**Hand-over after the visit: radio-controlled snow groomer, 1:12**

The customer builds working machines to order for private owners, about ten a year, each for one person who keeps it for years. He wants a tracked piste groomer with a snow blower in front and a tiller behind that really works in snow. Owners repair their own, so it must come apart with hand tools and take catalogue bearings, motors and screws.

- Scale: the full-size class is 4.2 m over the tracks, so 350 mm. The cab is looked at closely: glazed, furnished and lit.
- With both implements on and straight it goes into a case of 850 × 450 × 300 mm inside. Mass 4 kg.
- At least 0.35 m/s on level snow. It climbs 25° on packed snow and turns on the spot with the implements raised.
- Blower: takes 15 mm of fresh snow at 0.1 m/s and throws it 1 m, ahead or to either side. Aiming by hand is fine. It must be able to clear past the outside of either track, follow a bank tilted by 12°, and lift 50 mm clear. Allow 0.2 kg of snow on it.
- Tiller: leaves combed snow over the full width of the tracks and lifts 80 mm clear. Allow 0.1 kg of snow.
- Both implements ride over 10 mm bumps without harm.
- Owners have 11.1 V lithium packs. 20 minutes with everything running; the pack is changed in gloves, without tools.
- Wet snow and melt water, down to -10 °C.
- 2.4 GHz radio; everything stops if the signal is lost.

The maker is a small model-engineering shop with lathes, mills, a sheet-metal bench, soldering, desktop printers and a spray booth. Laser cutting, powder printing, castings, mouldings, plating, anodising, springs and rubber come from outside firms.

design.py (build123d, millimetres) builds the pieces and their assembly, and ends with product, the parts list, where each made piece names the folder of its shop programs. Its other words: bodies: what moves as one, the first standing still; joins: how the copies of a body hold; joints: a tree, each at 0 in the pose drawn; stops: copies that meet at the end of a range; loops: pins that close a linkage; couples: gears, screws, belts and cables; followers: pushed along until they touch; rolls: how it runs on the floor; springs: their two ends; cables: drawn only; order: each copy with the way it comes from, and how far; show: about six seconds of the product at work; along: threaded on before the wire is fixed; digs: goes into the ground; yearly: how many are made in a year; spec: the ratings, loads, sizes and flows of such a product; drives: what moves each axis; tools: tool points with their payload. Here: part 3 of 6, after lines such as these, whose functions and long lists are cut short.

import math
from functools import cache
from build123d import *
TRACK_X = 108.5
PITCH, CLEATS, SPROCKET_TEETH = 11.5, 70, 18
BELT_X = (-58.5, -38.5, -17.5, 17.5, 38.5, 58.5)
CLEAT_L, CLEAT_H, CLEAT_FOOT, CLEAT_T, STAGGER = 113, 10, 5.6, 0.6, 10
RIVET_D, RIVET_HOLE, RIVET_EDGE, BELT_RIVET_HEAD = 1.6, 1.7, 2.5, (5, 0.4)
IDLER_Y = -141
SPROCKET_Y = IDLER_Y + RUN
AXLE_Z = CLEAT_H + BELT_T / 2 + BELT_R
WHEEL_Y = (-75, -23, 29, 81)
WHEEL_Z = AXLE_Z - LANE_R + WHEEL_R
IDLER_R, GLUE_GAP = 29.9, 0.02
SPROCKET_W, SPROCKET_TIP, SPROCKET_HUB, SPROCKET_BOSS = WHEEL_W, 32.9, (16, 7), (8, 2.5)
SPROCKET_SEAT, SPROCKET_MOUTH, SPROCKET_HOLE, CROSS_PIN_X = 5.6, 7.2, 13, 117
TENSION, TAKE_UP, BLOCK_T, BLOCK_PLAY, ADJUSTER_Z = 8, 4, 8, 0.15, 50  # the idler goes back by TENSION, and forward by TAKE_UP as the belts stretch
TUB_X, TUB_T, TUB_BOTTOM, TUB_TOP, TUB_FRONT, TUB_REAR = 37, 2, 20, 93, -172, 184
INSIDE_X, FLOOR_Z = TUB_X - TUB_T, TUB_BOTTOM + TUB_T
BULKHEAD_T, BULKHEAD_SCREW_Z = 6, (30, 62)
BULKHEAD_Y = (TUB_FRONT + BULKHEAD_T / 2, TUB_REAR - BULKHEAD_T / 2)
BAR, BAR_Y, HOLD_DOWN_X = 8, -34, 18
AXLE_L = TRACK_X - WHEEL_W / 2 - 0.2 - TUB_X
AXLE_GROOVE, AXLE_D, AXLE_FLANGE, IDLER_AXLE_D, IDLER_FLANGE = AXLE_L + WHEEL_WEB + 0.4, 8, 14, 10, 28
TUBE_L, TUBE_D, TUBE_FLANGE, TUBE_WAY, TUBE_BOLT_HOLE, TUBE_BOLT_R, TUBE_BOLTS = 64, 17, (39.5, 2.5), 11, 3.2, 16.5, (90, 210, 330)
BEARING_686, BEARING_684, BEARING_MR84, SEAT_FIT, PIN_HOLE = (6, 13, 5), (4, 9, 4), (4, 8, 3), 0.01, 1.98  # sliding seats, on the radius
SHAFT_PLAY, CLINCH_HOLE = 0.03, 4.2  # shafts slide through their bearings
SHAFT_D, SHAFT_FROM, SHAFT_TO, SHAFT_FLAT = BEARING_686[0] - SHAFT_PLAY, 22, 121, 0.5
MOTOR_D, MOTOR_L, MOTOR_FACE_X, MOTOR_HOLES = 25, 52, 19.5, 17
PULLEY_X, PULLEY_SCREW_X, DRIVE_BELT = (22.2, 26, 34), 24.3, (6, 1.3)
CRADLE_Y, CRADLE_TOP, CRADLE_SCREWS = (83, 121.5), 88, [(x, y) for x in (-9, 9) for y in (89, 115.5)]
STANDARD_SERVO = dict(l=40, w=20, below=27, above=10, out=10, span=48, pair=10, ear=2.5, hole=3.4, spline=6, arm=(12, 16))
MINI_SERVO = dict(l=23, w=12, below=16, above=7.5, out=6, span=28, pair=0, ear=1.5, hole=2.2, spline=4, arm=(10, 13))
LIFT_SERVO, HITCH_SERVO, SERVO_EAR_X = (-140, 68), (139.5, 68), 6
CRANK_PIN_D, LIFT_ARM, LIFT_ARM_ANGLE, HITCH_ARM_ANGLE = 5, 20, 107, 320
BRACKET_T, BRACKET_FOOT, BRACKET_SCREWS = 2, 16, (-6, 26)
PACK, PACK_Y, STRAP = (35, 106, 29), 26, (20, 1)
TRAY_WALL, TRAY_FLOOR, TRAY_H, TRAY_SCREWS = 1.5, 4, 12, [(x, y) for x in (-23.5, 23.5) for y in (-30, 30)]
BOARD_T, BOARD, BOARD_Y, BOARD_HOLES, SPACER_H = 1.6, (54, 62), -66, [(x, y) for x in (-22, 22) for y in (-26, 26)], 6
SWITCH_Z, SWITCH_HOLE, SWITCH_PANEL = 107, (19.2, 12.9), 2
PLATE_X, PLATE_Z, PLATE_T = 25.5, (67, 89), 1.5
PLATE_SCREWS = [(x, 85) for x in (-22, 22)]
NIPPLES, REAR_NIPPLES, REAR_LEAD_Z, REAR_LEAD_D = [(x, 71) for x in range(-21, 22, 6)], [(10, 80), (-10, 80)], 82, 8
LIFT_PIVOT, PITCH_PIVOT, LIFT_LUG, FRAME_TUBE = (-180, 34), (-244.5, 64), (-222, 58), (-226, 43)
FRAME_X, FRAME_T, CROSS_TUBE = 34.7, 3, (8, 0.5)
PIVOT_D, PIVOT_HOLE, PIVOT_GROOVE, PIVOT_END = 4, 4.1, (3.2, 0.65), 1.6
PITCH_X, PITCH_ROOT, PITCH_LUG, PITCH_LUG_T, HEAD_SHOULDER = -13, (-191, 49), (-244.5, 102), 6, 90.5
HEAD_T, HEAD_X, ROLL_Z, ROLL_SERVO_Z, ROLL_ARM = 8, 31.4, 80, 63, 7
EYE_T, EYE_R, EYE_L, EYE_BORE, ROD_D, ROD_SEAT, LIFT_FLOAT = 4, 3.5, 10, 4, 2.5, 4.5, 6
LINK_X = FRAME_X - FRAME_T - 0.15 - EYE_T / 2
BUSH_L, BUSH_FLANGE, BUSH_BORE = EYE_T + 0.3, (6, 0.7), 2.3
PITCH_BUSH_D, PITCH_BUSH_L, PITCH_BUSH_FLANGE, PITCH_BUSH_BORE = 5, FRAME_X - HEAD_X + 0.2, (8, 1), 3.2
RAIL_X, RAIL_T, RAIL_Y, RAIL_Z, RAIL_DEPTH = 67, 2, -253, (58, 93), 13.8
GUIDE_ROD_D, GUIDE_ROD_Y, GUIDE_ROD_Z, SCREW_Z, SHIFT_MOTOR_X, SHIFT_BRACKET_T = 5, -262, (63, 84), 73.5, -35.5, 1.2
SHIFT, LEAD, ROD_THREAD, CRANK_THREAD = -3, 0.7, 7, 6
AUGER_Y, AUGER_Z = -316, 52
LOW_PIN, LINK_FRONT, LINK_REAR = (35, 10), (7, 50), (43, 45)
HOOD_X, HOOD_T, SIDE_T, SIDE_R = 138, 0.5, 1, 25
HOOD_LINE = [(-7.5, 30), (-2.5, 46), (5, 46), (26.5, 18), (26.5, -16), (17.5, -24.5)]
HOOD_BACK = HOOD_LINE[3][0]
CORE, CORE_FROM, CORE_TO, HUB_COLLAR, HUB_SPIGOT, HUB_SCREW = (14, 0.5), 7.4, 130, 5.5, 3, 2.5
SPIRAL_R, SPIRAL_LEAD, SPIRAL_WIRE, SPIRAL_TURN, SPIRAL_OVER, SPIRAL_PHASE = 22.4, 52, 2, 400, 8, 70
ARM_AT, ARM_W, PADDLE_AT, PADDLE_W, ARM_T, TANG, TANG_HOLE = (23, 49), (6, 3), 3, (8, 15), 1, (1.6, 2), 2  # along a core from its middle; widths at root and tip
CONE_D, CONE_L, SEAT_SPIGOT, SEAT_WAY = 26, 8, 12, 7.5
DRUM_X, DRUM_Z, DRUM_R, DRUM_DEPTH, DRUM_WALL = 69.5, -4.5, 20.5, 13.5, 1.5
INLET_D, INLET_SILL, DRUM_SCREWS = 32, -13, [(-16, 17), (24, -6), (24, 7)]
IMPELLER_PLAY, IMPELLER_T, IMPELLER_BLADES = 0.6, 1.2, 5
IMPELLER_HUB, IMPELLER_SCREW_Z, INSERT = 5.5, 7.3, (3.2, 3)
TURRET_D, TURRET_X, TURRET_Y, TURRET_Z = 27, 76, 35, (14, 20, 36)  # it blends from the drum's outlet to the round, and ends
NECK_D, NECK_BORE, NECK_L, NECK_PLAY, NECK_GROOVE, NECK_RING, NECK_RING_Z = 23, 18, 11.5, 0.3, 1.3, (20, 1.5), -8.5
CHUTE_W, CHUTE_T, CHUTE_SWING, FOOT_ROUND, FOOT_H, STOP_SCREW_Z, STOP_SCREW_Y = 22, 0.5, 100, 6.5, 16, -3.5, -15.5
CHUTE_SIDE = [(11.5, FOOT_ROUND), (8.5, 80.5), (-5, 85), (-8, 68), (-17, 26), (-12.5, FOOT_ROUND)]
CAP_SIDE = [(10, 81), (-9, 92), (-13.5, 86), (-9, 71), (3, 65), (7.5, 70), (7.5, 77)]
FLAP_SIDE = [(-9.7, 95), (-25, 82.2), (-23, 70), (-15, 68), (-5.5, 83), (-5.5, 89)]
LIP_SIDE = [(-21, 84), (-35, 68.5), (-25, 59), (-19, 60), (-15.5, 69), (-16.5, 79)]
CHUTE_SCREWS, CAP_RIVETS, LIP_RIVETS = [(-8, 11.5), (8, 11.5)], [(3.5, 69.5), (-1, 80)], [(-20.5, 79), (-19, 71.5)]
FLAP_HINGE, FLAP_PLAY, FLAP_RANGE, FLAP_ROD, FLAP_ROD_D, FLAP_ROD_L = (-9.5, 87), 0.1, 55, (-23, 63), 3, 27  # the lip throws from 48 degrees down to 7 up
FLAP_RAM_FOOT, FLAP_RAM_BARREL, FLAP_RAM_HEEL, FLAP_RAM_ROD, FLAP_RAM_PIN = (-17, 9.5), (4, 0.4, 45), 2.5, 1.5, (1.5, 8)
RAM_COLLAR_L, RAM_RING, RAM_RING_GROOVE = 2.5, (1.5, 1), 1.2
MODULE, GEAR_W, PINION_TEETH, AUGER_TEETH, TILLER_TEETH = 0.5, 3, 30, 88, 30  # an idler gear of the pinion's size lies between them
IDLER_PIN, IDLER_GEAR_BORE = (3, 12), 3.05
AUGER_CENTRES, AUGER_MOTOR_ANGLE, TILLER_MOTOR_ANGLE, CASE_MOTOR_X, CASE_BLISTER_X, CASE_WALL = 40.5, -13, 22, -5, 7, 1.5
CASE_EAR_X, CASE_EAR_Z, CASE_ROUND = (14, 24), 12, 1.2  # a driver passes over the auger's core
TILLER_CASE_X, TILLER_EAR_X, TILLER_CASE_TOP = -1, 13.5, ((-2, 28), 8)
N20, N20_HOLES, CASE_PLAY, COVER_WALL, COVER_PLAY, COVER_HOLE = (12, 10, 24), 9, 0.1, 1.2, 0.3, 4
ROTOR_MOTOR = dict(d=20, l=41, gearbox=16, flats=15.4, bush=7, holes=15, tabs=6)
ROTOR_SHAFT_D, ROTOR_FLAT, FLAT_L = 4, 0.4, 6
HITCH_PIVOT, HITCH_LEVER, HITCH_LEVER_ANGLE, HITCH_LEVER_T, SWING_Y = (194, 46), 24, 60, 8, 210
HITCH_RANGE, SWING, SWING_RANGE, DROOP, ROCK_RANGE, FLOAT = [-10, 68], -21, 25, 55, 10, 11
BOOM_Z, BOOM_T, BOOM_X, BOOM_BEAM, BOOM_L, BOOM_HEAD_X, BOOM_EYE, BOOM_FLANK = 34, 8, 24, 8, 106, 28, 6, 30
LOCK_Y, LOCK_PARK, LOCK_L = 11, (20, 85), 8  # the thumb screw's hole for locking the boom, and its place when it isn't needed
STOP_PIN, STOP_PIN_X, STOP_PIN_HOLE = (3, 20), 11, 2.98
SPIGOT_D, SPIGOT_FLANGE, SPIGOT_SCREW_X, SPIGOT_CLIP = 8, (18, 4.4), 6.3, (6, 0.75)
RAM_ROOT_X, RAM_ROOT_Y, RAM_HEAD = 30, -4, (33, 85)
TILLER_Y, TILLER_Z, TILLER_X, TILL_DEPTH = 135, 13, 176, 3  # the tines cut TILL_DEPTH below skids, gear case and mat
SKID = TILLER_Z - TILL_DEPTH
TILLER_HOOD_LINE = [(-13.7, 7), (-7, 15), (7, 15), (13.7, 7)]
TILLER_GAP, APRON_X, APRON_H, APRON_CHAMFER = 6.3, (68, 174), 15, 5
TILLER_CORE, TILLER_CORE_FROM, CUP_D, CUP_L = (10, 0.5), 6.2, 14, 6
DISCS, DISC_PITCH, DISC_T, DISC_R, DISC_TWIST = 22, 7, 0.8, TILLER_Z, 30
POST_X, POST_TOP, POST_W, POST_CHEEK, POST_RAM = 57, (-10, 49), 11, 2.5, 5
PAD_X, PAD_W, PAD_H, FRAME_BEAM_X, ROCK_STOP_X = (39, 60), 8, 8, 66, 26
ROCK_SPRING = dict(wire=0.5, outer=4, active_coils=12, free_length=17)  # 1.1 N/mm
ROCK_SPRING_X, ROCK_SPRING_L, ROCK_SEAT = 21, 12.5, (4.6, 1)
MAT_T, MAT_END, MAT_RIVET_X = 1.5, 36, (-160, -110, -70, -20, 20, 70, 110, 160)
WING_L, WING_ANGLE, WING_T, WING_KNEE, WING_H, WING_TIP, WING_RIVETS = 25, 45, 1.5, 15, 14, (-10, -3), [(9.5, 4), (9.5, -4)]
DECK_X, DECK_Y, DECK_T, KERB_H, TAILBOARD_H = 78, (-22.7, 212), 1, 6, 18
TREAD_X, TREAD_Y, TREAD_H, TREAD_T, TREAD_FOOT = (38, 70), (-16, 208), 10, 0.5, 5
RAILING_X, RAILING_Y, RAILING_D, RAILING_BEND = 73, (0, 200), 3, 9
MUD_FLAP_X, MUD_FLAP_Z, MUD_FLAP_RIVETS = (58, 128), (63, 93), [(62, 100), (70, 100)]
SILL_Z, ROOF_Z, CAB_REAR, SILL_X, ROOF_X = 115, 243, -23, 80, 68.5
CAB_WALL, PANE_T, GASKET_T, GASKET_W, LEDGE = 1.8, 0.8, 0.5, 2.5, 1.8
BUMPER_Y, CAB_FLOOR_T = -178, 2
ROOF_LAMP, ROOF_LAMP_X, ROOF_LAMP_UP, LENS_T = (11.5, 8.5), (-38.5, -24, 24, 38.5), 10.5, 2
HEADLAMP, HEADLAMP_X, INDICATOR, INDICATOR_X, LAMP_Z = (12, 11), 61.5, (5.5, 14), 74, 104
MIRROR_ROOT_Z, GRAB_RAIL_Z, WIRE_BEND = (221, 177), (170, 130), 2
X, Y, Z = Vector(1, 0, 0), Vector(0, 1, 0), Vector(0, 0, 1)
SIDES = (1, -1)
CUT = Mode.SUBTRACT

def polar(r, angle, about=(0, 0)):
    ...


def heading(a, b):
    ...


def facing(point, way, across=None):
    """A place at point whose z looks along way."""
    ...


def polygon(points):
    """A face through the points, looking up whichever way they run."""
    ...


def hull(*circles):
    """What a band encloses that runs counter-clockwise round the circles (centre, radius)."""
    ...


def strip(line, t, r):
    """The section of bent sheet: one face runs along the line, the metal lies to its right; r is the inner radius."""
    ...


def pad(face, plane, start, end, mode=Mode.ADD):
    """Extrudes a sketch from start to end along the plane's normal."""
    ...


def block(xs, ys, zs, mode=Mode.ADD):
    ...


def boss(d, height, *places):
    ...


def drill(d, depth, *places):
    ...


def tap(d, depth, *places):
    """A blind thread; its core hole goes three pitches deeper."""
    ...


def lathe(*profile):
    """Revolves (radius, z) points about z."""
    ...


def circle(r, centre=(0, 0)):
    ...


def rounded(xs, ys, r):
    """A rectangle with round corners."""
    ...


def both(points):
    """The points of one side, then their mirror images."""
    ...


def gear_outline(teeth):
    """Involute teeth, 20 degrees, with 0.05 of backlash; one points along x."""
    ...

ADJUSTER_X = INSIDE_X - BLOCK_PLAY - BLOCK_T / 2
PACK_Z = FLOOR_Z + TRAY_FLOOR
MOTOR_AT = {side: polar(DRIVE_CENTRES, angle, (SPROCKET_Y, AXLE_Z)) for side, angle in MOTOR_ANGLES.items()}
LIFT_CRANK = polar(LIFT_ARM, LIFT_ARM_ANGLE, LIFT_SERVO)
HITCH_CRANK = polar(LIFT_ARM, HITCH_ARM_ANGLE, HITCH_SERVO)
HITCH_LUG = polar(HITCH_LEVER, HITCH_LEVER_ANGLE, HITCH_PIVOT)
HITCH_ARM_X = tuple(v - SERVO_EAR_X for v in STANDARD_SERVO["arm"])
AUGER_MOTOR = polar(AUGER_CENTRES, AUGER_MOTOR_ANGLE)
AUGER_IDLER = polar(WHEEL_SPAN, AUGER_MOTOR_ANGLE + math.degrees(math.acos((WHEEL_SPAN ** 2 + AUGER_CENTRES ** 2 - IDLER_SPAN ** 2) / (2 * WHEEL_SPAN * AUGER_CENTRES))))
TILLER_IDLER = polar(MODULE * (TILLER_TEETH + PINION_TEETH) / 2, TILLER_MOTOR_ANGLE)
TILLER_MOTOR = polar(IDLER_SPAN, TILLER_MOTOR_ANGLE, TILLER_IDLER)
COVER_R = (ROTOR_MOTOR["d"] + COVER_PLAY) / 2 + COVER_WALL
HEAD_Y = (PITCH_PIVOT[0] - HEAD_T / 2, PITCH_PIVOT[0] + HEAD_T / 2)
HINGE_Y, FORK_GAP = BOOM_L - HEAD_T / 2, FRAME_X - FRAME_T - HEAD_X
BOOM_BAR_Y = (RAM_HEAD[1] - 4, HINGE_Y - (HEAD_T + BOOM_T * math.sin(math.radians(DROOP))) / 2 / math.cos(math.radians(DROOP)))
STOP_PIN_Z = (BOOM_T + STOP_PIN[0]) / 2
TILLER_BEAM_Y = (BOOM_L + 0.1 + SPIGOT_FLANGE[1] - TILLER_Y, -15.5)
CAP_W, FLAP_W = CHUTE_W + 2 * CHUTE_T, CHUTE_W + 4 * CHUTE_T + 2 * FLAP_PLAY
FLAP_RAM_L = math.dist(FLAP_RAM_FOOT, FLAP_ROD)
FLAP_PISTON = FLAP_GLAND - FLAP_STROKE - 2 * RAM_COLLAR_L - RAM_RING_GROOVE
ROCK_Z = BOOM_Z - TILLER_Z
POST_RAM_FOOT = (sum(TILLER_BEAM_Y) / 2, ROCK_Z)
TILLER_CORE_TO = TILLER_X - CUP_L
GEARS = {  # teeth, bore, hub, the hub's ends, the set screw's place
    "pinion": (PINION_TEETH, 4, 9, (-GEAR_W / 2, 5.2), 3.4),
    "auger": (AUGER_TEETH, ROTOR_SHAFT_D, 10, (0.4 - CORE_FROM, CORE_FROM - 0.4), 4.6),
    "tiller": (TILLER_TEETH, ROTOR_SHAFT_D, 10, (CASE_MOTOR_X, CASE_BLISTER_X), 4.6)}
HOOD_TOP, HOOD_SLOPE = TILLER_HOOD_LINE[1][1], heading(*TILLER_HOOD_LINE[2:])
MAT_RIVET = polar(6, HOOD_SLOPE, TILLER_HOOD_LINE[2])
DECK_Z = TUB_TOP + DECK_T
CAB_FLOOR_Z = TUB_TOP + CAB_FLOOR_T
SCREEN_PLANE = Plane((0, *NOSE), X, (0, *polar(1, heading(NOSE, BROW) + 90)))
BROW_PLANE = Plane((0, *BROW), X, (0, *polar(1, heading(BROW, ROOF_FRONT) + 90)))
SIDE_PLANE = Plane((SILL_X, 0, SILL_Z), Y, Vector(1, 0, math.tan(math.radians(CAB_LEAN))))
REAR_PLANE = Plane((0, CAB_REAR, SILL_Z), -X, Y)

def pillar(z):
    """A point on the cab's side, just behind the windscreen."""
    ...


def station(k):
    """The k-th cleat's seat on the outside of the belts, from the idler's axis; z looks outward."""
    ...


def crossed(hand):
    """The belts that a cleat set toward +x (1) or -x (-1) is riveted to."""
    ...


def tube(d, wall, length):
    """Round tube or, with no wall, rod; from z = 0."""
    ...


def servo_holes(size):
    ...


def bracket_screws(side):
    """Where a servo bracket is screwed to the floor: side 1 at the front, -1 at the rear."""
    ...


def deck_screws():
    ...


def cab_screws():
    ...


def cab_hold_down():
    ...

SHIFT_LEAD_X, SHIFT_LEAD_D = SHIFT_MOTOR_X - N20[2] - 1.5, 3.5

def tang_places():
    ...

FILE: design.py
def make_auger_core():
    length = CORE_TO - CORE_FROM - 2 * HUB_COLLAR
    with BuildPart() as part:
        Cylinder(CORE[0] / 2, length)
        Cylinder(CORE[0] / 2 - CORE[1], length, mode=CUT)
        drill(TANG_HOLE, CORE[0] + 2, *[facing((*polar(CORE[0] / 2 + 1, a), z), (*polar(1, a), 0)) for z, a in tang_places()])
    return part.part


def auger_blade(root, tip):
    """Stands along z from the auger's axis, broadside to the snow: its tang in the core, its tip under a spiral."""
    r, (wide, long) = CORE[0] / 2, TANG
    with BuildPart() as part:
        pad(polygon(both([(wide / 2, r - long), (wide / 2, r), (root / 2, r), (tip / 2, SPIRAL_R - SPIRAL_WIRE / 2)])), Plane.XZ, -ARM_T / 2, ARM_T / 2)
    return part.part


def make_auger_arm():
    return auger_blade(*ARM_W)


def make_auger_paddle():
    """Seats the ends of two spirals where they meet, and throws what they bring into the drum's inlet."""
    r = SPIRAL_WIRE / 2
    seat = PADDLE_AT - SPIRAL_LEAD * ARM_T / (4 * math.pi * SPIRAL_R)
    with BuildPart() as part:
        add(auger_blade(*PADDLE_W))
        block((-seat, seat), (-ARM_T / 2, ARM_T / 2), (SPIRAL_R - r, SPIRAL_R + r))
        for s in SIDES:
            pad(hull(((s * seat, SPIRAL_R), r), ((s * seat, SPIRAL_R + 2 * r), r)), Plane.XZ, -ARM_T, ARM_T, CUT)
    return part.part


def spiral(hand):
    """Starts on +x and winds counter-clockwise, toward +z (1) or -z (-1)."""
    with BuildPart() as part:
        with BuildLine() as path:
            Helix(SPIRAL_LEAD, SPIRAL_LEAD * SPIRAL_TURN / 360, SPIRAL_R)
        with BuildSketch(Plane(path.line @ 0, z_dir=Y)):
            Circle(SPIRAL_WIRE / 2)
        sweep(is_frenet=True)
        if hand < 0:
            mirror(about=Plane.XY, mode=Mode.REPLACE)
    return part.part


def make_right_hand_spiral():
    return spiral(1)


def make_left_hand_spiral():
    return spiral(-1)


def rotor_flats(reach):
    """From and to of the flats under the set screws."""
    return [(-reach, FLAT_L - reach), (-14, 14), (reach - FLAT_L, reach)]


def rotor_shaft(reach):
    r, half = (ROTOR_SHAFT_D - SHAFT_PLAY) / 2, reach + BEARING_684[2] + 1
    with BuildPart() as part:
        lathe((0, -half), (r - 0.4, -half), (r, 0.4 - half), (r, half - 0.4), (r - 0.4, half), (0, half))
        for span in rotor_flats(reach):
            block((-r, r), (ROTOR_SHAFT_D / 2 - ROTOR_FLAT, r), span, CUT)
    return part.part


def make_auger_shaft():
    return rotor_shaft(CORE_TO)


def make_tiller_shaft():
    return rotor_shaft(TILLER_CORE_TO)


def gear(teeth, bore, hub, ends, screw_z):
    """Teeth about z = 0, an M2 set screw in the hub."""
    with BuildPart() as part:
        pad(gear_outline(teeth), Plane.XY, -GEAR_W / 2, GEAR_W / 2)
        boss(hub, ends[1] - ends[0], (0, 0, ends[0]))
        Hole(bore / 2)
        drill(2, hub / 2, facing((0, hub / 2, screw_z), Y))
    return part.part


def make_pinion():
    return gear(*GEARS["pinion"])


def make_auger_gear():
    return gear(*GEARS["auger"])


def make_tiller_gear():
    return gear(*GEARS["tiller"])


def make_idler_gear():
    with BuildPart() as part:
        pad(gear_outline(PINION_TEETH), Plane.XY, -GEAR_W / 2, GEAR_W / 2)
        Hole(IDLER_GEAR_BORE / 2)
    return part.part


AUGER_CASE_SCREWS, TILLER_CASE_SCREWS = [(22.5, 12.5), (24, -13.5)], [(-3, 12.5), (1, 29)]


def case_inside(kind, idler, motor, screws, side):
    """Hollows a gear case and keeps the half on that side of the teeth: the motor's (-1) or the lid (1).

    The bores for the gear's hub, the idler's pin and the motor's bush are reamed in one jig, and set the meshes..
    """
    teeth, _, hub, _, screw_x = GEARS[kind]
    wall = facing((CASE_MOTOR_X + CASE_WALL, *motor), X, Z)
    for centre, count in (((0, 0), teeth), (idler, PINION_TEETH)):
        pad(circle(MODULE * count / 2 + 1, centre), Plane.YZ, -1.9, 1.9, CUT)
    pad(circle(ROTOR_MOTOR["holes"] / 2 + 2.7, motor), Plane.YZ, CASE_MOTOR_X + CASE_WALL, 1.9, CUT)
    pad(circle(GEARS["pinion"][2] / 2 + 0.7, motor), Plane.YZ, 0, CASE_BLISTER_X - 1.2, CUT)
    pad(circle((hub + CASE_PLAY) / 2), Plane.YZ, -10, 10, CUT)
    pad(circle(IDLER_PIN[0] / 2 + GLUE_GAP, idler), Plane.YZ, -10, 10, CUT)
    drill(ROTOR_MOTOR["bush"], CASE_WALL, wall)
    drill(2.9, CASE_WALL, *[wall * Pos(s * ROTOR_MOTOR["holes"] / 2, 0) for s in SIDES])
    drill(2.4, 40, facing((screw_x, -40, 0), -Y))  # a key reaches the set screw
    block((0, -side * 40), (-60, 60), (-60, 60), CUT)
    drill(1.7 if side > 0 else 2.4, 20, *[facing((10, *p), X) for p in screws])
    drill(4.6, 10, *[facing((-13, *p), -X) for p in screws])


def make_motor_cover():
    """Slides over the auger's motor up to the gear case, z = 0."""
    r, deep = COVER_R - COVER_WALL, ROTOR_MOTOR["l"] + 1.6
    with BuildPart() as part:
        lathe((r, 0), (COVER_R, 0), (COVER_R, -deep - COVER_WALL + 0.6), (COVER_R - 0.6, -deep - COVER_WALL), (0, -deep - COVER_WALL), (0, -deep), (r, -deep))
        block((-COVER_HOLE / 2, COVER_HOLE / 2), (-COVER_R, 0), (-deep, COVER_HOLE - deep), CUT)
    return part.part


def auger_case(side):
    """The divider in the auger's middle."""
    with BuildPart() as part:
        pad(hull(((0, 0), SIDE_R - 0.6), (AUGER_MOTOR, COVER_R + 0.3), (AUGER_IDLER, 10)), Plane.YZ, -3, 3)
        fillet(part.faces().filter_by(Plane.YZ).edges(), CASE_ROUND)
        pad(hull((AUGER_MOTOR, COVER_R + 0.2), (AUGER_IDLER, 5)), Plane.YZ, CASE_MOTOR_X, CASE_BLISTER_X)
        for point in AUGER_CASE_SCREWS:
            pad(circle(2.4, point), Plane.YZ, -3, CASE_BLISTER_X)
        revolve(polygon([(0, 0), (0, 15), (side * 3, 15), (side * (CORE_FROM - 0.4), CORE[0] / 2 + 1), (side * (CORE_FROM - 0.4), 0)]), Axis.X)
        block((0, side * (CASE_EAR_X[1] + 4)), (HOOD_BACK, HOOD_BACK + 9), (CASE_EAR_Z - 4.5, CASE_EAR_Z + 3))
        drill(1.7, 7, *[facing((side * x, HOOD_BACK, CASE_EAR_Z), -Y) for x in CASE_EAR_X])
        case_inside("auger", AUGER_IDLER, AUGER_MOTOR, AUGER_CASE_SCREWS, side)
    return part.part


def make_auger_case():
    return auger_case(-1)


def make_auger_case_lid():
    return auger_case(1)


def drum(side):
    """The impeller's drum, open toward the hood. Its outlet lies on its tangent, and blends into the round turret in which the chute turns."""
    centre, turret, back, (root, waist, top) = (DRUM_X, DRUM_Z), (TURRET_X, TURRET_Y), HOOD_BACK + DRUM_DEPTH, TURRET_Z
    inside, socket, motor = DRUM_R - DRUM_WALL, NECK_L + 0.5, facing((DRUM_X, back, DRUM_Z), Y, X)
    outlet = lambda wall: rounded((DRUM_X + inside - NECK_BORE - wall, DRUM_X + inside + wall), (HOOD_BACK + DRUM_WALL - wall, back - DRUM_WALL + wall), 1 + wall)
    lip = polar(20, heading(*HOOD_LINE[4:]), HOOD_LINE[4])
    with BuildPart() as part:
        pad(circle(DRUM_R, centre), Plane.XZ, -back, -HOOD_LINE[5][0] - 0.8)
        for x, z in DRUM_SCREWS:
            pad(hull(((DRUM_X + x, DRUM_Z + z), 3), ((DRUM_X + 0.7 * x, DRUM_Z + 0.7 * z), 3.5)), Plane.XZ, -HOOD_BACK - 6, -HOOD_BACK)
        pad(outlet(DRUM_WALL), Plane.XY, DRUM_Z, root)
        loft([Pos(0, 0, root) * outlet(DRUM_WALL), Pos(0, 0, waist) * circle(TURRET_D / 2, turret)])
        boss(TURRET_D, top - waist, (*turret, waist))
        block((TURRET_X - 3, TURRET_X + 3), (TURRET_Y + STOP_SCREW_Y, TURRET_Y), (top + STOP_SCREW_Z - 3, top + STOP_SCREW_Z + 3))
        pad(polygon([*HOOD_LINE[2:5], lip, (0, lip[1])]), Plane.YZ, 0, HOOD_X, CUT)  # it lies on the hood's slope, back and lip
        pad(circle(inside, centre), Plane.XZ, DRUM_WALL - back, 0, CUT)
        pad(outlet(0), Plane.XY, DRUM_Z, root, CUT)
        loft([Pos(0, 0, root) * outlet(0), Pos(0, 0, top - socket) * circle(NECK_BORE / 2, turret)], mode=CUT)
        drill(NECK_D + NECK_PLAY, socket, (*turret, top))
        drill(1.7, 5, facing((TURRET_X, TURRET_Y + STOP_SCREW_Y, top + STOP_SCREW_Z), -Y))
        drill(ROTOR_MOTOR["bush"] + 0.2, DRUM_WALL, motor)
        drill(2.4, 3, facing((DRUM_X, back - IMPELLER_SCREW_Z, DRUM_Z - DRUM_R), -Z))  # a key reaches the impeller's set screw, and melt water runs out
        drill(2.9, DRUM_WALL, *[motor * Pos(s * ROTOR_MOTOR["holes"] / 2, 0) for s in SIDES])
        drill(1.7, 6, *[facing((DRUM_X + x, HOOD_BACK, DRUM_Z + z), -Y) for x, z in DRUM_SCREWS])
        if side < 0:
            mirror(about=Plane.YZ, mode=Mode.REPLACE)
    return part.part


def make_left_drum():
    return drum(1)


def make_right_drum():
    return drum(-1)


def make_impeller():
    """Sits on the motor's D-shaft. A set screw holds it there, in a brass insert between two blades."""
    r, t, front = DRUM_R - DRUM_WALL - IMPELLER_PLAY, IMPELLER_T, DRUM_DEPTH - IMPELLER_PLAY
    rim, dish, knee = DRUM_WALL + IMPELLER_PLAY, DRUM_WALL + 2, ROTOR_MOTOR["holes"] / 2 + 2.5
    with BuildPart() as part:
        lathe((0, dish), (knee, dish), (knee + 2, rim), (r, rim), (r, rim + t), (knee + 2.4, rim + t), (knee + 0.4, dish + t), (IMPELLER_HUB, dish + t), (IMPELLER_HUB, 10), (0, 10))
        for k in range(IMPELLER_BLADES):
            blade = polygon([(3, dish + 0.5), (knee, dish + 0.5), (knee + 2, rim + 0.5), (r - 0.1, rim + 0.5), (r - 0.1, front), (knee, front), (3, 9.5)])
            pad(blade, Plane.XZ.rotated((0, 0, 360 * (k + 0.75) / IMPELLER_BLADES)), -t / 2, t / 2)
        with BuildSketch():
            Circle(ROTOR_SHAFT_D / 2 + 0.1)
            with Locations((0, 2.6)):
                Rectangle(5, 2, mode=CUT)
        extrude(amount=DRUM_DEPTH, mode=CUT)
        seat = facing((0, IMPELLER_HUB, IMPELLER_SCREW_Z), Y)
        drill(*INSERT, seat)
        drill(2.2, IMPELLER_HUB, seat)
    return part.part


def make_chute_foot():
    """Its neck turns in the drum's turret, against the friction of an O-ring. The chute is screwed to its square top; its fork takes the flap's ram."""
    half, (pin, span), (y, z) = CHUTE_W / 2 - CHUTE_T - 0.05, FLAP_RAM_PIN, FLAP_RAM_FOOT
    r, bed, gap = NECK_D / 2, NECK_RING[0] / 2 + 0.4, FLAP_RAM_BARREL[0] / 2 + 0.15
    reach = CHUTE_SWING + math.degrees(math.asin(2.25 / NECK_D))
    with BuildPart() as part:
        lathe((0, -NECK_L), (r - 0.5, -NECK_L), (r, 0.5 - NECK_L), (r, NECK_RING_Z - 1), (bed, NECK_RING_Z - 1), (bed, NECK_RING_Z + 1), (r, NECK_RING_Z + 1), (r, 0),
              (TURRET_D / 2, 0), (TURRET_D / 2, FOOT_ROUND), (0, FOOT_ROUND))
        pad(rounded((-half, half), (-11.5, 10.5), 1), Plane.XY, FOOT_ROUND, FOOT_H)
        pad(hull((FLAP_RAM_FOOT, 3), ((-10, z), 3)), Plane.YZ, -span / 2, span / 2)
        block((-gap, gap), (y - 4, y + 3), (z - 4, z + 4), CUT)
        drill(NECK_BORE, FOOT_H + NECK_L, (0, 0, FOOT_H))
        groove = polygon([(0, 0), *(polar(NECK_D, -90 + reach * k / 3) for k in range(-3, 4))]).cut(circle(r - NECK_GROOVE))
        pad(groove, Plane.XY, STOP_SCREW_Z - 1.3, STOP_SCREW_Z + 1.3, CUT)  # the stop screw runs here
        drill(pin + 0.1, span, facing((span / 2, y, z), X))
        drill(1.7, 4.2, *[facing((s * half, *p), s * X) for s in SIDES for p in CHUTE_SCREWS])
    return part.part


def channel(width, side, holes):
    """Folded sheet: its web runs between the first two points of the side's outline."""
    a, b = Vector(0, *side[0]), Vector(0, *side[1])
    plane, half = Plane(a, X, b - a), width / 2
    way = 1 if plane.to_local_coords(Vector(0, *side[3])).Y > 0 else -1
    pad(strip([(way * half, way * 40), (way * half, 0), (-way * half, 0), (-way * half, way * 40)], CHUTE_T, CHUTE_T), plane, -30, (b - a).length + 30)
    pad(polygon(side), Plane.YZ, -width, width, Mode.INTERSECT)
    drill(RIVET_HOLE, width, *[facing((half, *p), X) for p in holes])


def make_chute():
    with BuildPart() as part:
        channel(CHUTE_W, CHUTE_SIDE, CAP_RIVETS)
        drill(2.4, CHUTE_W, *[facing((CHUTE_W / 2, *p), X) for p in CHUTE_SCREWS])
    return part.part


def make_chute_cap():
    with BuildPart() as part:
        channel(CAP_W, CAP_SIDE, [*CAP_RIVETS, FLAP_HINGE])
    return part.part


def make_chute_flap():
    """Straddles the cap, and turns on a loosely set rivet in each of its sides."""
    with BuildPart() as part:
        channel(FLAP_W, FLAP_SIDE, [FLAP_HINGE, *LIP_RIVETS])
    return part.part


def make_chute_lip():
    with BuildPart() as part:
        channel(FLAP_W - 2 * CHUTE_T, LIP_SIDE, LIP_RIVETS)
        drill(FLAP_ROD_D + 0.1, FLAP_W, facing((FLAP_W / 2, *FLAP_ROD), X))
    return part.part


def make_flap_rod():
    """Turns in the lip's sides; the ram's rod is soldered into its cross hole."""
    with BuildPart() as part:
        Cylinder(FLAP_ROD_D / 2, FLAP_ROD_L)
        drill(FLAP_RAM_ROD + 0.1, FLAP_ROD_D, facing((FLAP_ROD_D / 2, 0, 0), X))
    return part.part


def make_flap_ram_barrel():
    """Swings on a pin along x. The flap is set by hand, and the piston's O-ring holds it in this barrel."""
    d, wall, long = FLAP_RAM_BARREL
    with BuildPart() as part:
        with BuildSketch(Plane.XY.offset(-FLAP_RAM_HEEL)):
            Circle(d / 2)
            Circle(d / 2 - wall, mode=CUT)
        extrude(amount=long)
        drill(FLAP_RAM_PIN[0] + 0.1, d, facing((d / 2, 0, 0), X))
    return part.part


def make_flap_ram_rod():
    return tube(FLAP_RAM_ROD, 0, round(FLAP_RAM_L + 1 - FLAP_PISTON))


def make_ram_collar():
    """Two on the rod, with the O-ring between them, are the piston."""
    outside = FLAP_RAM_BARREL[0] - 2 * FLAP_RAM_BARREL[1] - 0.1
    return tube(outside, (outside - FLAP_RAM_ROD - 0.1) / 2, RAM_COLLAR_L)

# ---------------------------------------------------------------- rear carrier


def make_hitch():
    """Lifts between the tub's ears. The boom swings in its fork, whose flanks are the stops."""
    z, jaw = BOOM_Z, BOOM_T / 2 + 0.3
    tangent = lambda s: polar(BOOM_EYE + 0.02, 90 - s * (BOOM_FLANK + SWING_RANGE + 90), (0, SWING_Y))
    flank = lambda s: polar(40, 90 - s * (BOOM_FLANK + SWING_RANGE), tangent(s))
    with BuildPart() as part:
        pad(hull((HITCH_PIVOT, 5.5), ((HITCH_PIVOT[0] + 1, z), 4)), Plane.YZ, -FRAME_X, FRAME_X)
        pad(hull(((-12, HITCH_PIVOT[0] + 2), 2), ((12, HITCH_PIVOT[0] + 2), 2), ((0, SWING_Y), 8)), Plane.XY, z - jaw - 4, z + jaw + 4)
        pad(hull(((-RAM_ROOT_X, HITCH_PIVOT[0] + 2), 4), ((RAM_ROOT_X, HITCH_PIVOT[0] + 2), 4), ((RAM_ROOT_X, SWING_Y), 4), ((-RAM_ROOT_X, SWING_Y), 4)), Plane.XY, z - BOOM_T / 2, z + BOOM_T / 2)
        pad(polygon([tangent(1), flank(1), (0, SWING_Y + 60), flank(-1), tangent(-1), (0, SWING_Y - BOOM_EYE - 1.5)]), Plane.XY, z - jaw, z + jaw, CUT)
        pad(circle(BOOM_EYE + 0.3, (0, SWING_Y)), Plane.XY, z - jaw, z + jaw, CUT)
        pad(hull((HITCH_PIVOT, 5), (HITCH_LUG, 3.5)), Plane.YZ, -HITCH_ARM_X[1], HITCH_LEVER_T - HITCH_ARM_X[1])
        drill(PIVOT_HOLE + 0.1, 2 * FRAME_X, facing((FRAME_X, *HITCH_PIVOT), X))
        pad(hull(((0, SWING_Y), 8), ((0, SWING_Y + LOCK_Y), 6)), Plane.XY, z - jaw - 4, z - jaw)  # a tongue under the boom, for its lock screw
        drill(3.4, 4, (0, SWING_Y + LOCK_Y, z - jaw))
        drill(PIVOT_HOLE + 0.1, 30, (0, SWING_Y, z + 15))
        drill(2.2, HITCH_LEVER_T, facing((-HITCH_ARM_X[1], *HITCH_LUG), -X))
        drill(1.7, BOOM_T, *[(s * RAM_ROOT_X, RAM_ROOT_Y + SWING_Y, z + BOOM_T / 2) for s in SIDES])
    return part.part


def make_float_link():
    """Pulls at the far end of its slot, so that the ground can lift the tiller.."""
    length = math.dist(HITCH_CRANK, HITCH_LUG)
    with BuildPart() as part:
        pad(hull(((0, 0), 4.5), ((length, 0), 4.5)), Plane.XY, -EYE_T / 2, EYE_T / 2)
        Hole(EYE_BORE / 2)
        pad(hull(((length - FLOAT, 0), 2.1), ((length - 0.1, 0), 2.1)), Plane.XY, -EYE_T, EYE_T, CUT)
    return part.part


def boom_outline():
    tangent, (front, rear), fork = polar(BOOM_EYE, -BOOM_FLANK), BOOM_BAR_Y, BOOM_HEAD_X + FORK_GAP
    knee, ear, inner = (BOOM_X, tangent[1] + (BOOM_X - tangent[0]) / math.tan(math.radians(BOOM_FLANK))), RAM_HEAD[0] + 4, BOOM_X - BOOM_BEAM
    face = polygon(both([tangent, knee, (BOOM_X, front), (ear, front), (ear, rear), (fork + FRAME_T, rear), (fork + FRAME_T, BOOM_L), (fork, BOOM_L), (fork, rear)]))
    face = face.fillet_2d(2, [v for v in face.vertices() if front - 1 < v.Y < rear + 1]).fuse(circle(BOOM_EYE)).face()
    window = polygon(both([(0, 12), (inner, knee[1] + 9), (inner, front)]))
    return face.cut(window.fillet_2d(3.5, window.vertices())).face()


def make_boom():
    """Its cross bar is both stops of the head that hangs in its fork."""
    with BuildPart() as part:
        pad(boom_outline(), Plane.XY, -BOOM_T / 2, BOOM_T / 2)
        Hole(PIVOT_HOLE / 2)
        drill(PITCH_BUSH_D, 2 * RAM_HEAD[0], facing((RAM_HEAD[0], HINGE_Y, 0), X))
        drill(2, BOOM_T, *[(s * RAM_HEAD[0], RAM_HEAD[1], BOOM_T / 2) for s in SIDES])
        drill(3, BOOM_T, (0, LOCK_Y, BOOM_T / 2), (*LOCK_PARK, BOOM_T / 2))  # tapped for the lock screw
    return part.part


def make_boom_head():
    """Carries the roll spigot. At work its two pins lie on the boom."""
    half, top = BOOM_T / 2, STOP_PIN_Z + 3.5
    with BuildPart() as part:
        pad(polygon(both([(7, -7), (8, -15), (15, -15), (18, -half), (BOOM_HEAD_X, -half), (BOOM_HEAD_X, half), (17, half), (14, top)])), Plane.XZ, -HEAD_T / 2, HEAD_T / 2)
        drill(SPIGOT_D, HEAD_T, facing((0, HEAD_T / 2, 0), Y))
        drill(STOP_PIN_HOLE, HEAD_T, *[facing((s * STOP_PIN_X, HEAD_T / 2, STOP_PIN_Z), Y) for s in SIDES])
        tap(3, 6.5, *[facing((s * BOOM_HEAD_X, 0, 0), s * X) for s in SIDES])
        drill(*ROCK_SEAT, *[(s * ROCK_SPRING_X, 0, half) for s in SIDES])
    return part.part


# ---------------------------------------------------------------- tiller


def make_tiller_frame():
    """The cross beam on the roll spigot, with its two posts and their dummy cylinders."""
    (front, back), cup = TILLER_BEAM_Y, ROCK_Z + BOOM_T / 2 - ROCK_SEAT[1] + ROCK_SPRING_L
    over = ROCK_Z + (BOOM_T / 2 + ROCK_STOP_X * math.sin(math.radians(ROCK_RANGE))) / math.cos(math.radians(ROCK_RANGE))
    with BuildPart() as part:
        pad(polygon(both([(FRAME_BEAM_X, HOOD_TOP), (FRAME_BEAM_X, ROCK_Z + 3), (ROCK_STOP_X + 4, ROCK_Z + 9.5)])), Plane.XZ, -back, -front)
        pad(circle(SPIGOT_FLANGE[0] / 2, (0, ROCK_Z)), Plane.XZ, -back, -front)
        for s in SIDES:
            for x in PAD_X:
                block((s * x - PAD_W / 2, s * x + PAD_W / 2), (back, 6), (HOOD_TOP, HOOD_TOP + PAD_H))
            block((s * (ROCK_SPRING_X - 3.5), s * ROCK_STOP_X), (front, front + 5), (ROCK_Z, over + 4))
            block((s * (ROCK_SPRING_X - 3.5), s * ROCK_STOP_X), (front - 12, front), (over, over + 4))
            boss(ROCK_SEAT[0] + 2.2, cup + 1.2 - over, (s * ROCK_SPRING_X, HINGE_Y - TILLER_Y, over))
            drill(ROCK_SEAT[0], cup - over, (s * ROCK_SPRING_X, HINGE_Y - TILLER_Y, cup))
            x, foot = s * POST_X, HOOD_TOP + 2
            pad(hull((POST_TOP, 4), ((back - 2, foot), 0), ((6, foot), 0)), Plane.YZ, x - POST_W / 2, x + POST_W / 2)
            pad(polygon([(front, HOOD_TOP + PAD_H), (6, HOOD_TOP + PAD_H), (6, POST_TOP[1] - 4), (front, POST_TOP[1] - 4)]), Plane.YZ, x - POST_W / 2 + POST_CHEEK, x + POST_W / 2 - POST_CHEEK, CUT)
            pad(circle(1.5, POST_TOP), Plane.YZ, x - POST_W / 2 - 1, x + POST_W / 2 + 1)
            boss(POST_RAM, math.dist(POST_RAM_FOOT, POST_TOP), facing((x, *POST_RAM_FOOT), (0, *polar(1, heading(POST_RAM_FOOT, POST_TOP)))))
        drill(1.7, PAD_H - 1, *[facing((s * x, 0, HOOD_TOP), -Z) for s in SIDES for x in PAD_X])
        for d, depth in ((2.2, back - front), (4.4, back - front - 4)):
            drill(d, depth, *[facing((s * SPIGOT_SCREW_X, back, ROCK_Z), Y) for s in SIDES])
        for d, depth in ((2.9, back - front), (5, back - front - 4)):  # oversize: the gear case finds its place on the shaft
            drill(d, depth, *[facing((s * TILLER_EAR_X, front, ROCK_Z - 1.5), -Y) for s in SIDES])
    return part.part


def make_rock_spring():
    """The two stand on the boom's head and level the raised tiller.."""
    return tube(ROCK_SPRING["outer"], ROCK_SPRING["wire"], ROCK_SPRING_L)


def tiller_case(side):
    """Stands between the hood's halves; its foot is level with the skids."""
    with BuildPart() as part:
        pad(hull(((0, 0), SKID), (TILLER_MOTOR, COVER_R + 0.3), TILLER_CASE_TOP), Plane.YZ, CASE_MOTOR_X, CASE_BLISTER_X)
        block((0, side * (TILLER_EAR_X + 3) - TILLER_CASE_X), (TILLER_BEAM_Y[1], -8), (HOOD_TOP + 1, HOOD_TOP + 8))
        drill(1.7, 6.5, facing((side * TILLER_EAR_X - TILLER_CASE_X, TILLER_BEAM_Y[1], ROCK_Z - 1.5), -Y))
        case_inside("tiller", TILLER_IDLER, TILLER_MOTOR, TILLER_CASE_SCREWS, side)
    return part.part


def make_tiller_case():
    return tiller_case(-1)


def make_tiller_case_lid():
    return tiller_case(1)


def on_slope(x, lift=0):
    """A place on the hood's rear slope, on the line of the mat's rivets."""
    return facing((x, *polar(lift, HOOD_SLOPE + 90, MAT_RIVET)), (0, *polar(1, HOOD_SLOPE + 90)), X)


def tiller_hood(side):
    with BuildPart() as part:
        pad(strip(TILLER_HOOD_LINE, HOOD_T, 1), Plane.YZ, side * TILLER_GAP, side * TILLER_X)
        drill(2.4, HOOD_T, *[(side * x, 0, HOOD_TOP) for x in PAD_X])
        drill(RIVET_HOLE, HOOD_T, *[on_slope(x) for x in MAT_RIVET_X if x * side > 0])
    return part.part


def make_left_tiller_hood():
    return tiller_hood(1)


def make_right_tiller_hood():
    return tiller_hood(-1)


def make_tiller_apron():
    half = (APRON_X[1] - APRON_X[0]) / 2
    with BuildPart() as part:
        pad(polygon(both([(half - APRON_CHAMFER, -APRON_H), (half, APRON_CHAMFER - APRON_H), (half, 0)])), Plane.XY, 0, HOOD_T)
    return part.part


def make_tiller_side():
    """Its foot is a skid."""
    with BuildPart() as part:
        pad(hull(((-4, 4 - SKID), 4), ((10, 4 - SKID), 4), ((13, 6), 2), ((6, HOOD_TOP - 1.5), 2), ((-6, HOOD_TOP - 1.5), 2), ((-16, 2), 2)), Plane.YZ, -SIDE_T / 2, SIDE_T / 2)
        drill(SEAT_SPIGOT + 0.1, SIDE_T, facing((SIDE_T / 2, 0, 0), X))
        drill(RIVET_HOLE, SIDE_T, *[facing((SIDE_T / 2, *p), X) for p in WING_RIVETS])
    return part.part


def tiller_wing(side):
    """A flap of fabric-backed rubber; its tab lies on x = 0, and it flares outward and droops."""
    knee, half, way = (0, WING_KNEE), WING_H / 2, polar(1, 90 - WING_ANGLE)
    flare = Plane((*knee, 0), (*way, 0), (way[1], -way[0], 0))
    with BuildPart() as part:
        pad(strip([(0, 6.7), knee, polar(WING_L, 90 - WING_ANGLE, knee)], WING_T, 8), Plane.XY, WING_TIP[0], half)
        pad(polygon([(-WING_L, -half), (5, -half), (WING_L, WING_TIP[0]), (WING_L, WING_TIP[1]), (5, half), (-WING_L, half)]), flare, -WING_L, WING_L, Mode.INTERSECT)
        drill(RIVET_HOLE, WING_T, *[facing((WING_T, *p), X) for p in WING_RIVETS])
        if side < 0:
            mirror(about=Plane.YZ, mode=Mode.REPLACE)
    return part.part


def make_left_tiller_wing():
    return tiller_wing(1)


def make_right_tiller_wing():
    return tiller_wing(-1)


def mat_line():
    start, floor = polar(MAT_T, HOOD_SLOPE + 90, polar(2, HOOD_SLOPE, TILLER_HOOD_LINE[2])), MAT_T - SKID
    return [start, polar((floor - start[1]) / math.sin(math.radians(HOOD_SLOPE)), HOOD_SLOPE, start), (MAT_END + 6, floor)]


def make_finishing_mat():
    with BuildPart() as part:
        pad(strip(mat_line(), MAT_T, 8), Plane.YZ, 1 - TILLER_X, TILLER_X - 1)
        with Locations(on_slope(0)):  # passes the gear case
            Box(2 * TILLER_GAP + 2, 40, 4 * MAT_T, mode=CUT)
        with Locations((0, MAT_END + 6, -SKID)):  # the comb that leaves the corduroy
            with GridLocations(10, 0, 34, 1):
                Box(5, 5, 2 * MAT_T + 1, rotation=(0, 0, 45), mode=CUT)
        drill(RIVET_HOLE, MAT_T, *[on_slope(x, MAT_T) for x in MAT_RIVET_X])
    return part.part


def make_mat_strip():
    inner, outer = TILLER_GAP + 4, TILLER_X - 6
    with BuildPart() as part:
        block((inner, outer), (-3, 3), (-HOOD_T / 2, HOOD_T / 2))
        drill(RIVET_HOLE, HOOD_T, *[(x, 0, HOOD_T / 2) for x in MAT_RIVET_X if x > 0])
    return part.part


def make_tiller_core():
    return tube(*TILLER_CORE, TILLER_CORE_TO - TILLER_CORE_FROM - 2 * HUB_COLLAR)


def make_tiller_disc():
    with BuildPart() as part:
        with BuildSketch():
            Circle(TILLER_CORE[0] / 2 + 1.6)
            with PolarLocations(0, 3):
                Polygon((0, -2.6), (DISC_R - 0.05, -0.9), (DISC_R - 0.05, 0.9), (0, 2.6), align=None)
            Circle(TILLER_CORE[0] / 2 + 0.05, mode=CUT)
        extrude(amount=DISC_T / 2, both=True)
    return part.part


# ---------------------------------------------------------------- places of the copies


def outward(side, x, y, z, across=None):
    """At x on that side, looking away from the machine's middle."""
    return facing((side * x, y, z), side * X, across or side * Y)


def inward(side, x, y, z):
    return facing((side * x, y, z), -side * X, Y)


def toward(x, a, b):
    """At a (y, z), with its x toward b and its z along the machine's x."""
    return facing((x, *a), X, (0, *polar(1, heading(a, b))))


def rod_at(eye, start):
    """Along an eye's shank."""
    return eye * facing((start, 0, 0), X)


def on_rotor(frame, x, way=1):
    """Along a rotor's axis; flats and set screws look forward."""
    return frame * facing((x, 0, 0), way * X, way * Z)


def radial(place, r, z=0):
    return place * facing((0, r, z), Y)


def motor_screws(motors, holes, wall):
    return [motor * Pos(s * holes / 2, 0, wall) for motor in motors for s in SIDES]


HOME = Location()
TRACKS = [Pos(s * TRACK_X, IDLER_Y, AXLE_Z) for s in SIDES]
SEATS = [(track * station(k), 1 - 2 * (k % 2)) for track in TRACKS for k in range(CLEATS)]
SHAFTS = [outward(s, 0, SPROCKET_Y, AXLE_Z) for s in SIDES]
MOTORS = [outward(s, 0, *MOTOR_AT[s]) for s in SIDES]
AXLES = [outward(s, TUB_X, y, WHEEL_Z) for s in SIDES for y in WHEEL_Y]
IDLERS = [outward(s, TUB_X, IDLER_Y, AXLE_Z) for s in SIDES]
TUBES = [outward(s, TUB_X, SPROCKET_Y, AXLE_Z) for s in SIDES]
BIG_SERVOS = [facing((SERVO_EAR_X, *p), -X, Y) for p in (LIFT_SERVO, HITCH_SERVO)]
ROLL_SERVO = facing((0, HEAD_Y[1] + MINI_SERVO["ear"], ROLL_SERVO_Z), -Y, X)
FLOOR_NUTS = [*CRADLE_SCREWS, *bracket_screws(1), *bracket_screws(-1)]
LIFT_EYES = [toward(s * LINK_X, *ends) for s in SIDES for ends in ((LIFT_CRANK, LIFT_LUG), (LIFT_LUG, LIFT_CRANK))]
PITCH_EYES = [toward(PITCH_X, PITCH_ROOT, PITCH_LUG), toward(PITCH_X, PITCH_LUG, PITCH_ROOT)]
THRUST = facing((RAIL_X, GUIDE_ROD_Y, SCREW_Z), X, Z)
RAIL = Pos(0, RAIL_Y, 0)
BLOWER = Pos(SHIFT, AUGER_Y, AUGER_Z)
CORES = [BLOWER * facing((s * (CORE_FROM + CORE_TO) / 2, 0, 0), X, Y) for s in SIDES]
CHUTES = [BLOWER * Pos(s * TURRET_X, TURRET_Y, TURRET_Z[2]) for s in SIDES]
FLAP_RAMS = [p * facing((0, *FLAP_RAM_FOOT), (0, *polar(1, heading(FLAP_RAM_FOOT, FLAP_ROD))), X) for p in CHUTES]
BOOM = Location((0, SWING_Y, BOOM_Z), (0, 0, SWING))
BOOM_HEAD = BOOM * Pos(0, HINGE_Y, 0)
TILLER = BOOM * Pos(0, TILLER_Y, -ROCK_Z)
TILLER_CASE = TILLER * Pos(TILLER_CASE_X, 0, 0)
RAM_ENDS = [(Vector(s * RAM_ROOT_X, SWING_Y + RAM_ROOT_Y, BOOM_Z + BOOM_T / 2), (BOOM * Pos(s * RAM_HEAD[0], RAM_HEAD[1], BOOM_T / 2)).position) for s in SIDES]
RAM_EYES = [facing(a + Z * BUSH_L / 2, Z, b - a) for ends in RAM_ENDS for a, b in (ends, ends[::-1])]
SMALL_MOTORS = {
    "shift": [facing((SHIFT_MOTOR_X, GUIDE_ROD_Y, SCREW_Z), X, Z)],
    "auger": [BLOWER * facing((CASE_MOTOR_X, *AUGER_MOTOR), X, Z)],
    "impeller": [BLOWER * facing((s * DRUM_X, HOOD_BACK + DRUM_DEPTH, DRUM_Z), -Y, X) for s in SIDES],
    "tiller": [TILLER_CASE * facing((CASE_MOTOR_X, *TILLER_MOTOR), X, Z)]}
ROTOR_MOTORS = SMALL_MOTORS["auger"] + SMALL_MOTORS["tiller"] + SMALL_MOTORS["impeller"]
IMPELLERS = [p * Rot(0, 0, 180) for p in SMALL_MOTORS["impeller"]]  # their set screws look down, toward the drums' key holes


def gear_train(frame, teeth, *centres):
    """The idler and the pinion, each turned so that a gap meets the tooth before it; the rotor's gear has a tooth on top."""
    places, before, phase = [], (0, 0), 90
    for centre in centres:
        way = heading(before, centre)
        before, phase, teeth = centre, way + 180 + (180 + (way - phase) * teeth) / PINION_TEETH, PINION_TEETH
        places.append(frame * facing((0, *centre), X, (0, *polar(1, phase))))
    return places


IDLER_GEARS, PINIONS = zip(gear_train(BLOWER, AUGER_TEETH, AUGER_IDLER, AUGER_MOTOR), gear_train(TILLER_CASE, TILLER_TEETH, TILLER_IDLER, TILLER_MOTOR))
KING, SPIGOT = facing((0, RAIL_Y, ROLL_Z), Y, X), BOOM * facing((0, BOOM_L + 0.1, 0), -Y, X)
FORK_PINS = [(s, p) for p in (LOW_PIN, LINK_REAR, LINK_FRONT) for s in SIDES]
SIDE_PLANES = [SIDE_PLANE.location, facing((-SILL_X, 0, SILL_Z), (SIDE_PLANE.z_dir.X, 0, -SIDE_PLANE.z_dir.Z), Y)]
ROOF_LAMPS = [BROW_PLANE.location * Pos(x, ROOF_LAMP_UP, 0) for x in ROOF_LAMP_X]
HEADLAMPS = [facing((s * HEADLAMP_X, BUMPER_Y, LAMP_Z), -Y, X) for s in SIDES]
RAIL_WAY = pillar(GRAB_RAIL_Z[1]) - pillar(GRAB_RAIL_Z[0])
UNITS = {"Track controller": (45, 30, 12), "Regulator": (36, 20, 9), "Receiver": (40, 25, 12), "Small controller": (25, 16, 6),
         "Battery plug": (20, 10, 5.5), "Fuse holder": (24, 11, 10), "Cab plug": (12, 14, 5), "Implement plug": (12, 6, 4)}
BLOWER_SLOPE = heading(*HOOD_LINE[2:4])
HOOD_PLANE = BLOWER * facing((0, *HOOD_LINE[2]), (0, *polar(1, BLOWER_SLOPE + 90)), X)  # its y runs down the rear slope

at = {
    # tub and drives
    "Tub": [HOME], "Front bulkhead": [Pos(0, BULKHEAD_Y[0], 0)], "Rear bulkhead": [Pos(0, BULKHEAD_Y[1], 0)],
    "Cross bar": [Pos(0, BAR_Y, TUB_TOP - BAR / 2)], "Blanking plug": [outward(s, TUB_X, *LIFT_CRANK) for s in SIDES],
    "Tub screw": [outward(s, TUB_X, *p) for s in SIDES for p in (*((y, z) for y in BULKHEAD_Y for z in BULKHEAD_SCREW_Z), (BAR_Y, TUB_TOP - BAR / 2))],
    "Hose plate": [Pos(0, TUB_FRONT, 0)],
    "Hose plate screw": [facing((x, TUB_FRONT - PLATE_T, z), -Y) for x, z in PLATE_SCREWS],
    "Hose nipple": [*(facing((x, TUB_FRONT - PLATE_T, z), -Y) for x, z in NIPPLES), *(facing((x, TUB_REAR, z), Y) for x, z in REAR_NIPPLES)],
    "Rear grommet": [facing((0, TUB_REAR, REAR_LEAD_Z), Y)], "Rail grommet": [facing((SHIFT_LEAD_X, RAIL_Y, SCREW_Z), Y)],
    "Bearing tube": TUBES,
    "Tube screw": [p * Pos(*polar(TUBE_BOLT_R, a), TUBE_FLANGE[1]) for p in TUBES for a in TUBE_BOLTS],
    "Drive bearing": [p * Pos(0, 0, z) for p in TUBES for z in (-TUB_T, TUBE_L - BEARING_686[2])],
    "Sprocket shaft": SHAFTS, "Shaft pulley": SHAFTS, "Motor pulley": MOTORS,
    "Shim": [p * Pos(0, 0, PULLEY_X[2]) for p in SHAFTS],
    "Pulley screw": [radial(p, flat + 4, PULLEY_SCREW_X) for places, flat in ((SHAFTS, SHAFT_D / 2 - SHAFT_FLAT), (MOTORS, 1.5)) for p in places],
    "Sprocket": [p * Pos(0, 0, TRACK_X) for p in SHAFTS],
    "Cross pin": [radial(p, -SPROCKET_HUB[0] / 2, CROSS_PIN_X) for p in SHAFTS],
    "Motor cradle": [HOME],
    "Track motor": [p * Pos(0, 0, MOTOR_FACE_X) for p in MOTORS],
    "Motor screw": [p * Pos(s * MOTOR_HOLES / 2, 0, MOTOR_FACE_X + BRACKET_T) for p in MOTORS for s in SIDES],
    "Drive belt": [toward(s * (sum(PULLEY_X[1:]) / 2 - 0.2), (SPROCKET_Y, AXLE_Z), MOTOR_AT[s]) for s in SIDES],
    "Clinch nut": [*(Pos(*p, FLOOR_Z + BRACKET_T) for p in FLOOR_NUTS), *(p * facing((*polar(TUBE_BOLT_R, a), -TUB_T), -Z) for p in TUBES for a in TUBE_BOLTS)],
    "Floor screw": [facing((*p, TUB_BOTTOM), -Z) for p in FLOOR_NUTS],
    "Servo bracket": [Pos(0, p[0], 0) for p in (LIFT_SERVO, HITCH_SERVO)],
    "Lift servo": BIG_SERVOS[:1], "Hitch servo": BIG_SERVOS[1:],
    "Lift servo arm": [facing((SERVO_EAR_X, *LIFT_SERVO), -X, (0, *polar(1, LIFT_ARM_ANGLE)))],
    "Hitch servo arm": [facing((SERVO_EAR_X, *HITCH_SERVO), -X, (0, *polar(1, HITCH_ARM_ANGLE)))],
    "Servo screw": [p * Pos(*h, STANDARD_SERVO["ear"]) for p in BIG_SERVOS for h in servo_holes(STANDARD_SERVO)],
    "Servo nut": [p * facing((*h, -BRACKET_T), -Z, Y) for p in BIG_SERVOS for h in servo_holes(STANDARD_SERVO)],
    # wheels and tracks
    "Road axle": AXLES, "Idler axle": IDLERS,
    "Axle nut": [p * facing((0, 0, -TUB_T), -Z) for p in AXLES],
    "Road wheel": [p * Pos(0, 0, AXLE_L + 0.2) for p in AXLES], "Idler wheel": [p * Pos(0, 0, AXLE_L + 0.2) for p in IDLERS],
    "Wheel clip": [p * Pos(0, 0, AXLE_GROOVE + 0.02) for p in AXLES + IDLERS],
    "Tensioner block": [Pos(s * ADJUSTER_X, IDLER_Y, AXLE_Z) for s in SIDES],
    "Adjuster": [facing((s * ADJUSTER_X, TUB_FRONT, ADJUSTER_Z), -Y) for s in SIDES],
    "Adjuster nut": [facing((s * ADJUSTER_X, TUB_FRONT + BULKHEAD_T + 0.15, ADJUSTER_Z), Y) for s in SIDES],
    "Track belt": [p * Pos(x, 0, 0) for p in TRACKS for x in BELT_X[1:-1]],
    "Edge belt A": [p * Pos(BELT_X[-1], 0, 0) for p in TRACKS], "Edge belt B": [p * Pos(BELT_X[0], 0, 0) for p in TRACKS],
    "Track cleat A": [p * Pos(STAGGER, 0, 0) for p, hand in SEATS if hand > 0], "Track cleat B": [p * Pos(-STAGGER, 0, 0) for p, hand in SEATS if hand < 0],
    "Guide band": TRACKS,
    "Guide rivet": [p * Pos(x, 0, CLEAT_T) for p, _ in SEATS for x in BELT_X[2:4]],
    "Cleat rivet": [p * Pos(x, 0, CLEAT_T) for p, hand in SEATS for x in crossed(hand) if x not in BELT_X[2:4]],
    # electrics
    "Battery tray": [Pos(0, PACK_Y, FLOOR_Z)], "Battery": [Pos(0, PACK_Y, PACK_Z)], "Battery strap": [Pos(0, PACK_Y, 0)],
    "Battery plug": [inward(-1, INSIDE_X, 36, 85)], "Fuse holder": [inward(-1, INSIDE_X, -2, 85)],
    "Tray screw": [facing((x, PACK_Y + y, TUB_BOTTOM), -Z) for x, y in TRAY_SCREWS],
    "Power board": [Pos(0, BOARD_Y, FLOOR_Z + SPACER_H)],
    "Board spacer": [Pos(x, BOARD_Y + y, FLOOR_Z) for x, y in BOARD_HOLES],
    "Board screw": [facing((x, BOARD_Y + y, TUB_BOTTOM), -Z) for x, y in BOARD_HOLES],
    "Board nut": [Pos(x, BOARD_Y + y, FLOOR_Z + SPACER_H + BOARD_T) for x, y in BOARD_HOLES],
    "Track controller": [inward(1, INSIDE_X, 45, 74)], "Regulator": [inward(1, INSIDE_X, -66, 70)], "Receiver": [inward(-1, INSIDE_X, -76, 70)],
    "Small controller": [inward(-1, INSIDE_X, y, 70) for y in (-30, 2, 34, 66)],
    "Main switch": [facing((0, CAB_REAR, SWITCH_Z), Y, X)], "Cab plug": [Pos(34, -42, CAB_FLOOR_Z)],
    "Implement plug": [HOOD_PLANE * Pos(7, 11) * Rot(0, 0, 90), BLOWER * facing((33.5, HOOD_BACK, 6), Y, -Z), TILLER * Pos(-24, 0, HOOD_TOP) * Rot(0, 0, 180)],
    # deck
    "Deck": [HOME], "Tread plate": [Location((0, sum(TREAD_Y) / 2, DECK_Z), (0, 0, a)) for a in (0, 180)], "Deck screw": [Pos(*p, DECK_Z) for p in deck_screws()],
    "Railing": [Pos(s * RAILING_X, 0, 0) for s in SIDES],
    "Mud flap": [Location((0, DECK_Y[1] + DECK_T / 2, 0), (0, 0, a)) for a in (0, 180)],
    "Flap rivet": [facing((s * x, DECK_Y[1] + DECK_T, z), Y) for s in SIDES for x, z in MUD_FLAP_RIVETS],
    # cab
    "Cab base": [HOME], "Cab": [HOME], "Cab screw": cab_screws(), "Hold-down screw": [Pos(*p, CAB_FLOOR_Z) for p in cab_hold_down()],
    "Windscreen": [SCREEN_PLANE.location * Pos(0, 0, -PANE_T / 2)], "Windscreen gasket": [SCREEN_PLANE.location * Pos(0, 0, GASKET_T / 2)],
    "Rear window": [REAR_PLANE.location * Pos(0, 0, -PANE_T / 2)], "Rear gasket": [REAR_PLANE.location * Pos(0, 0, GASKET_T / 2)],
    "Side window": [p * Pos(0, 0, -s * PANE_T / 2) for s, p in zip(SIDES, SIDE_PLANES)], "Side gasket": [p * Pos(0, 0, s * GASKET_T / 2) for s, p in zip(SIDES, SIDE_PLANES)],
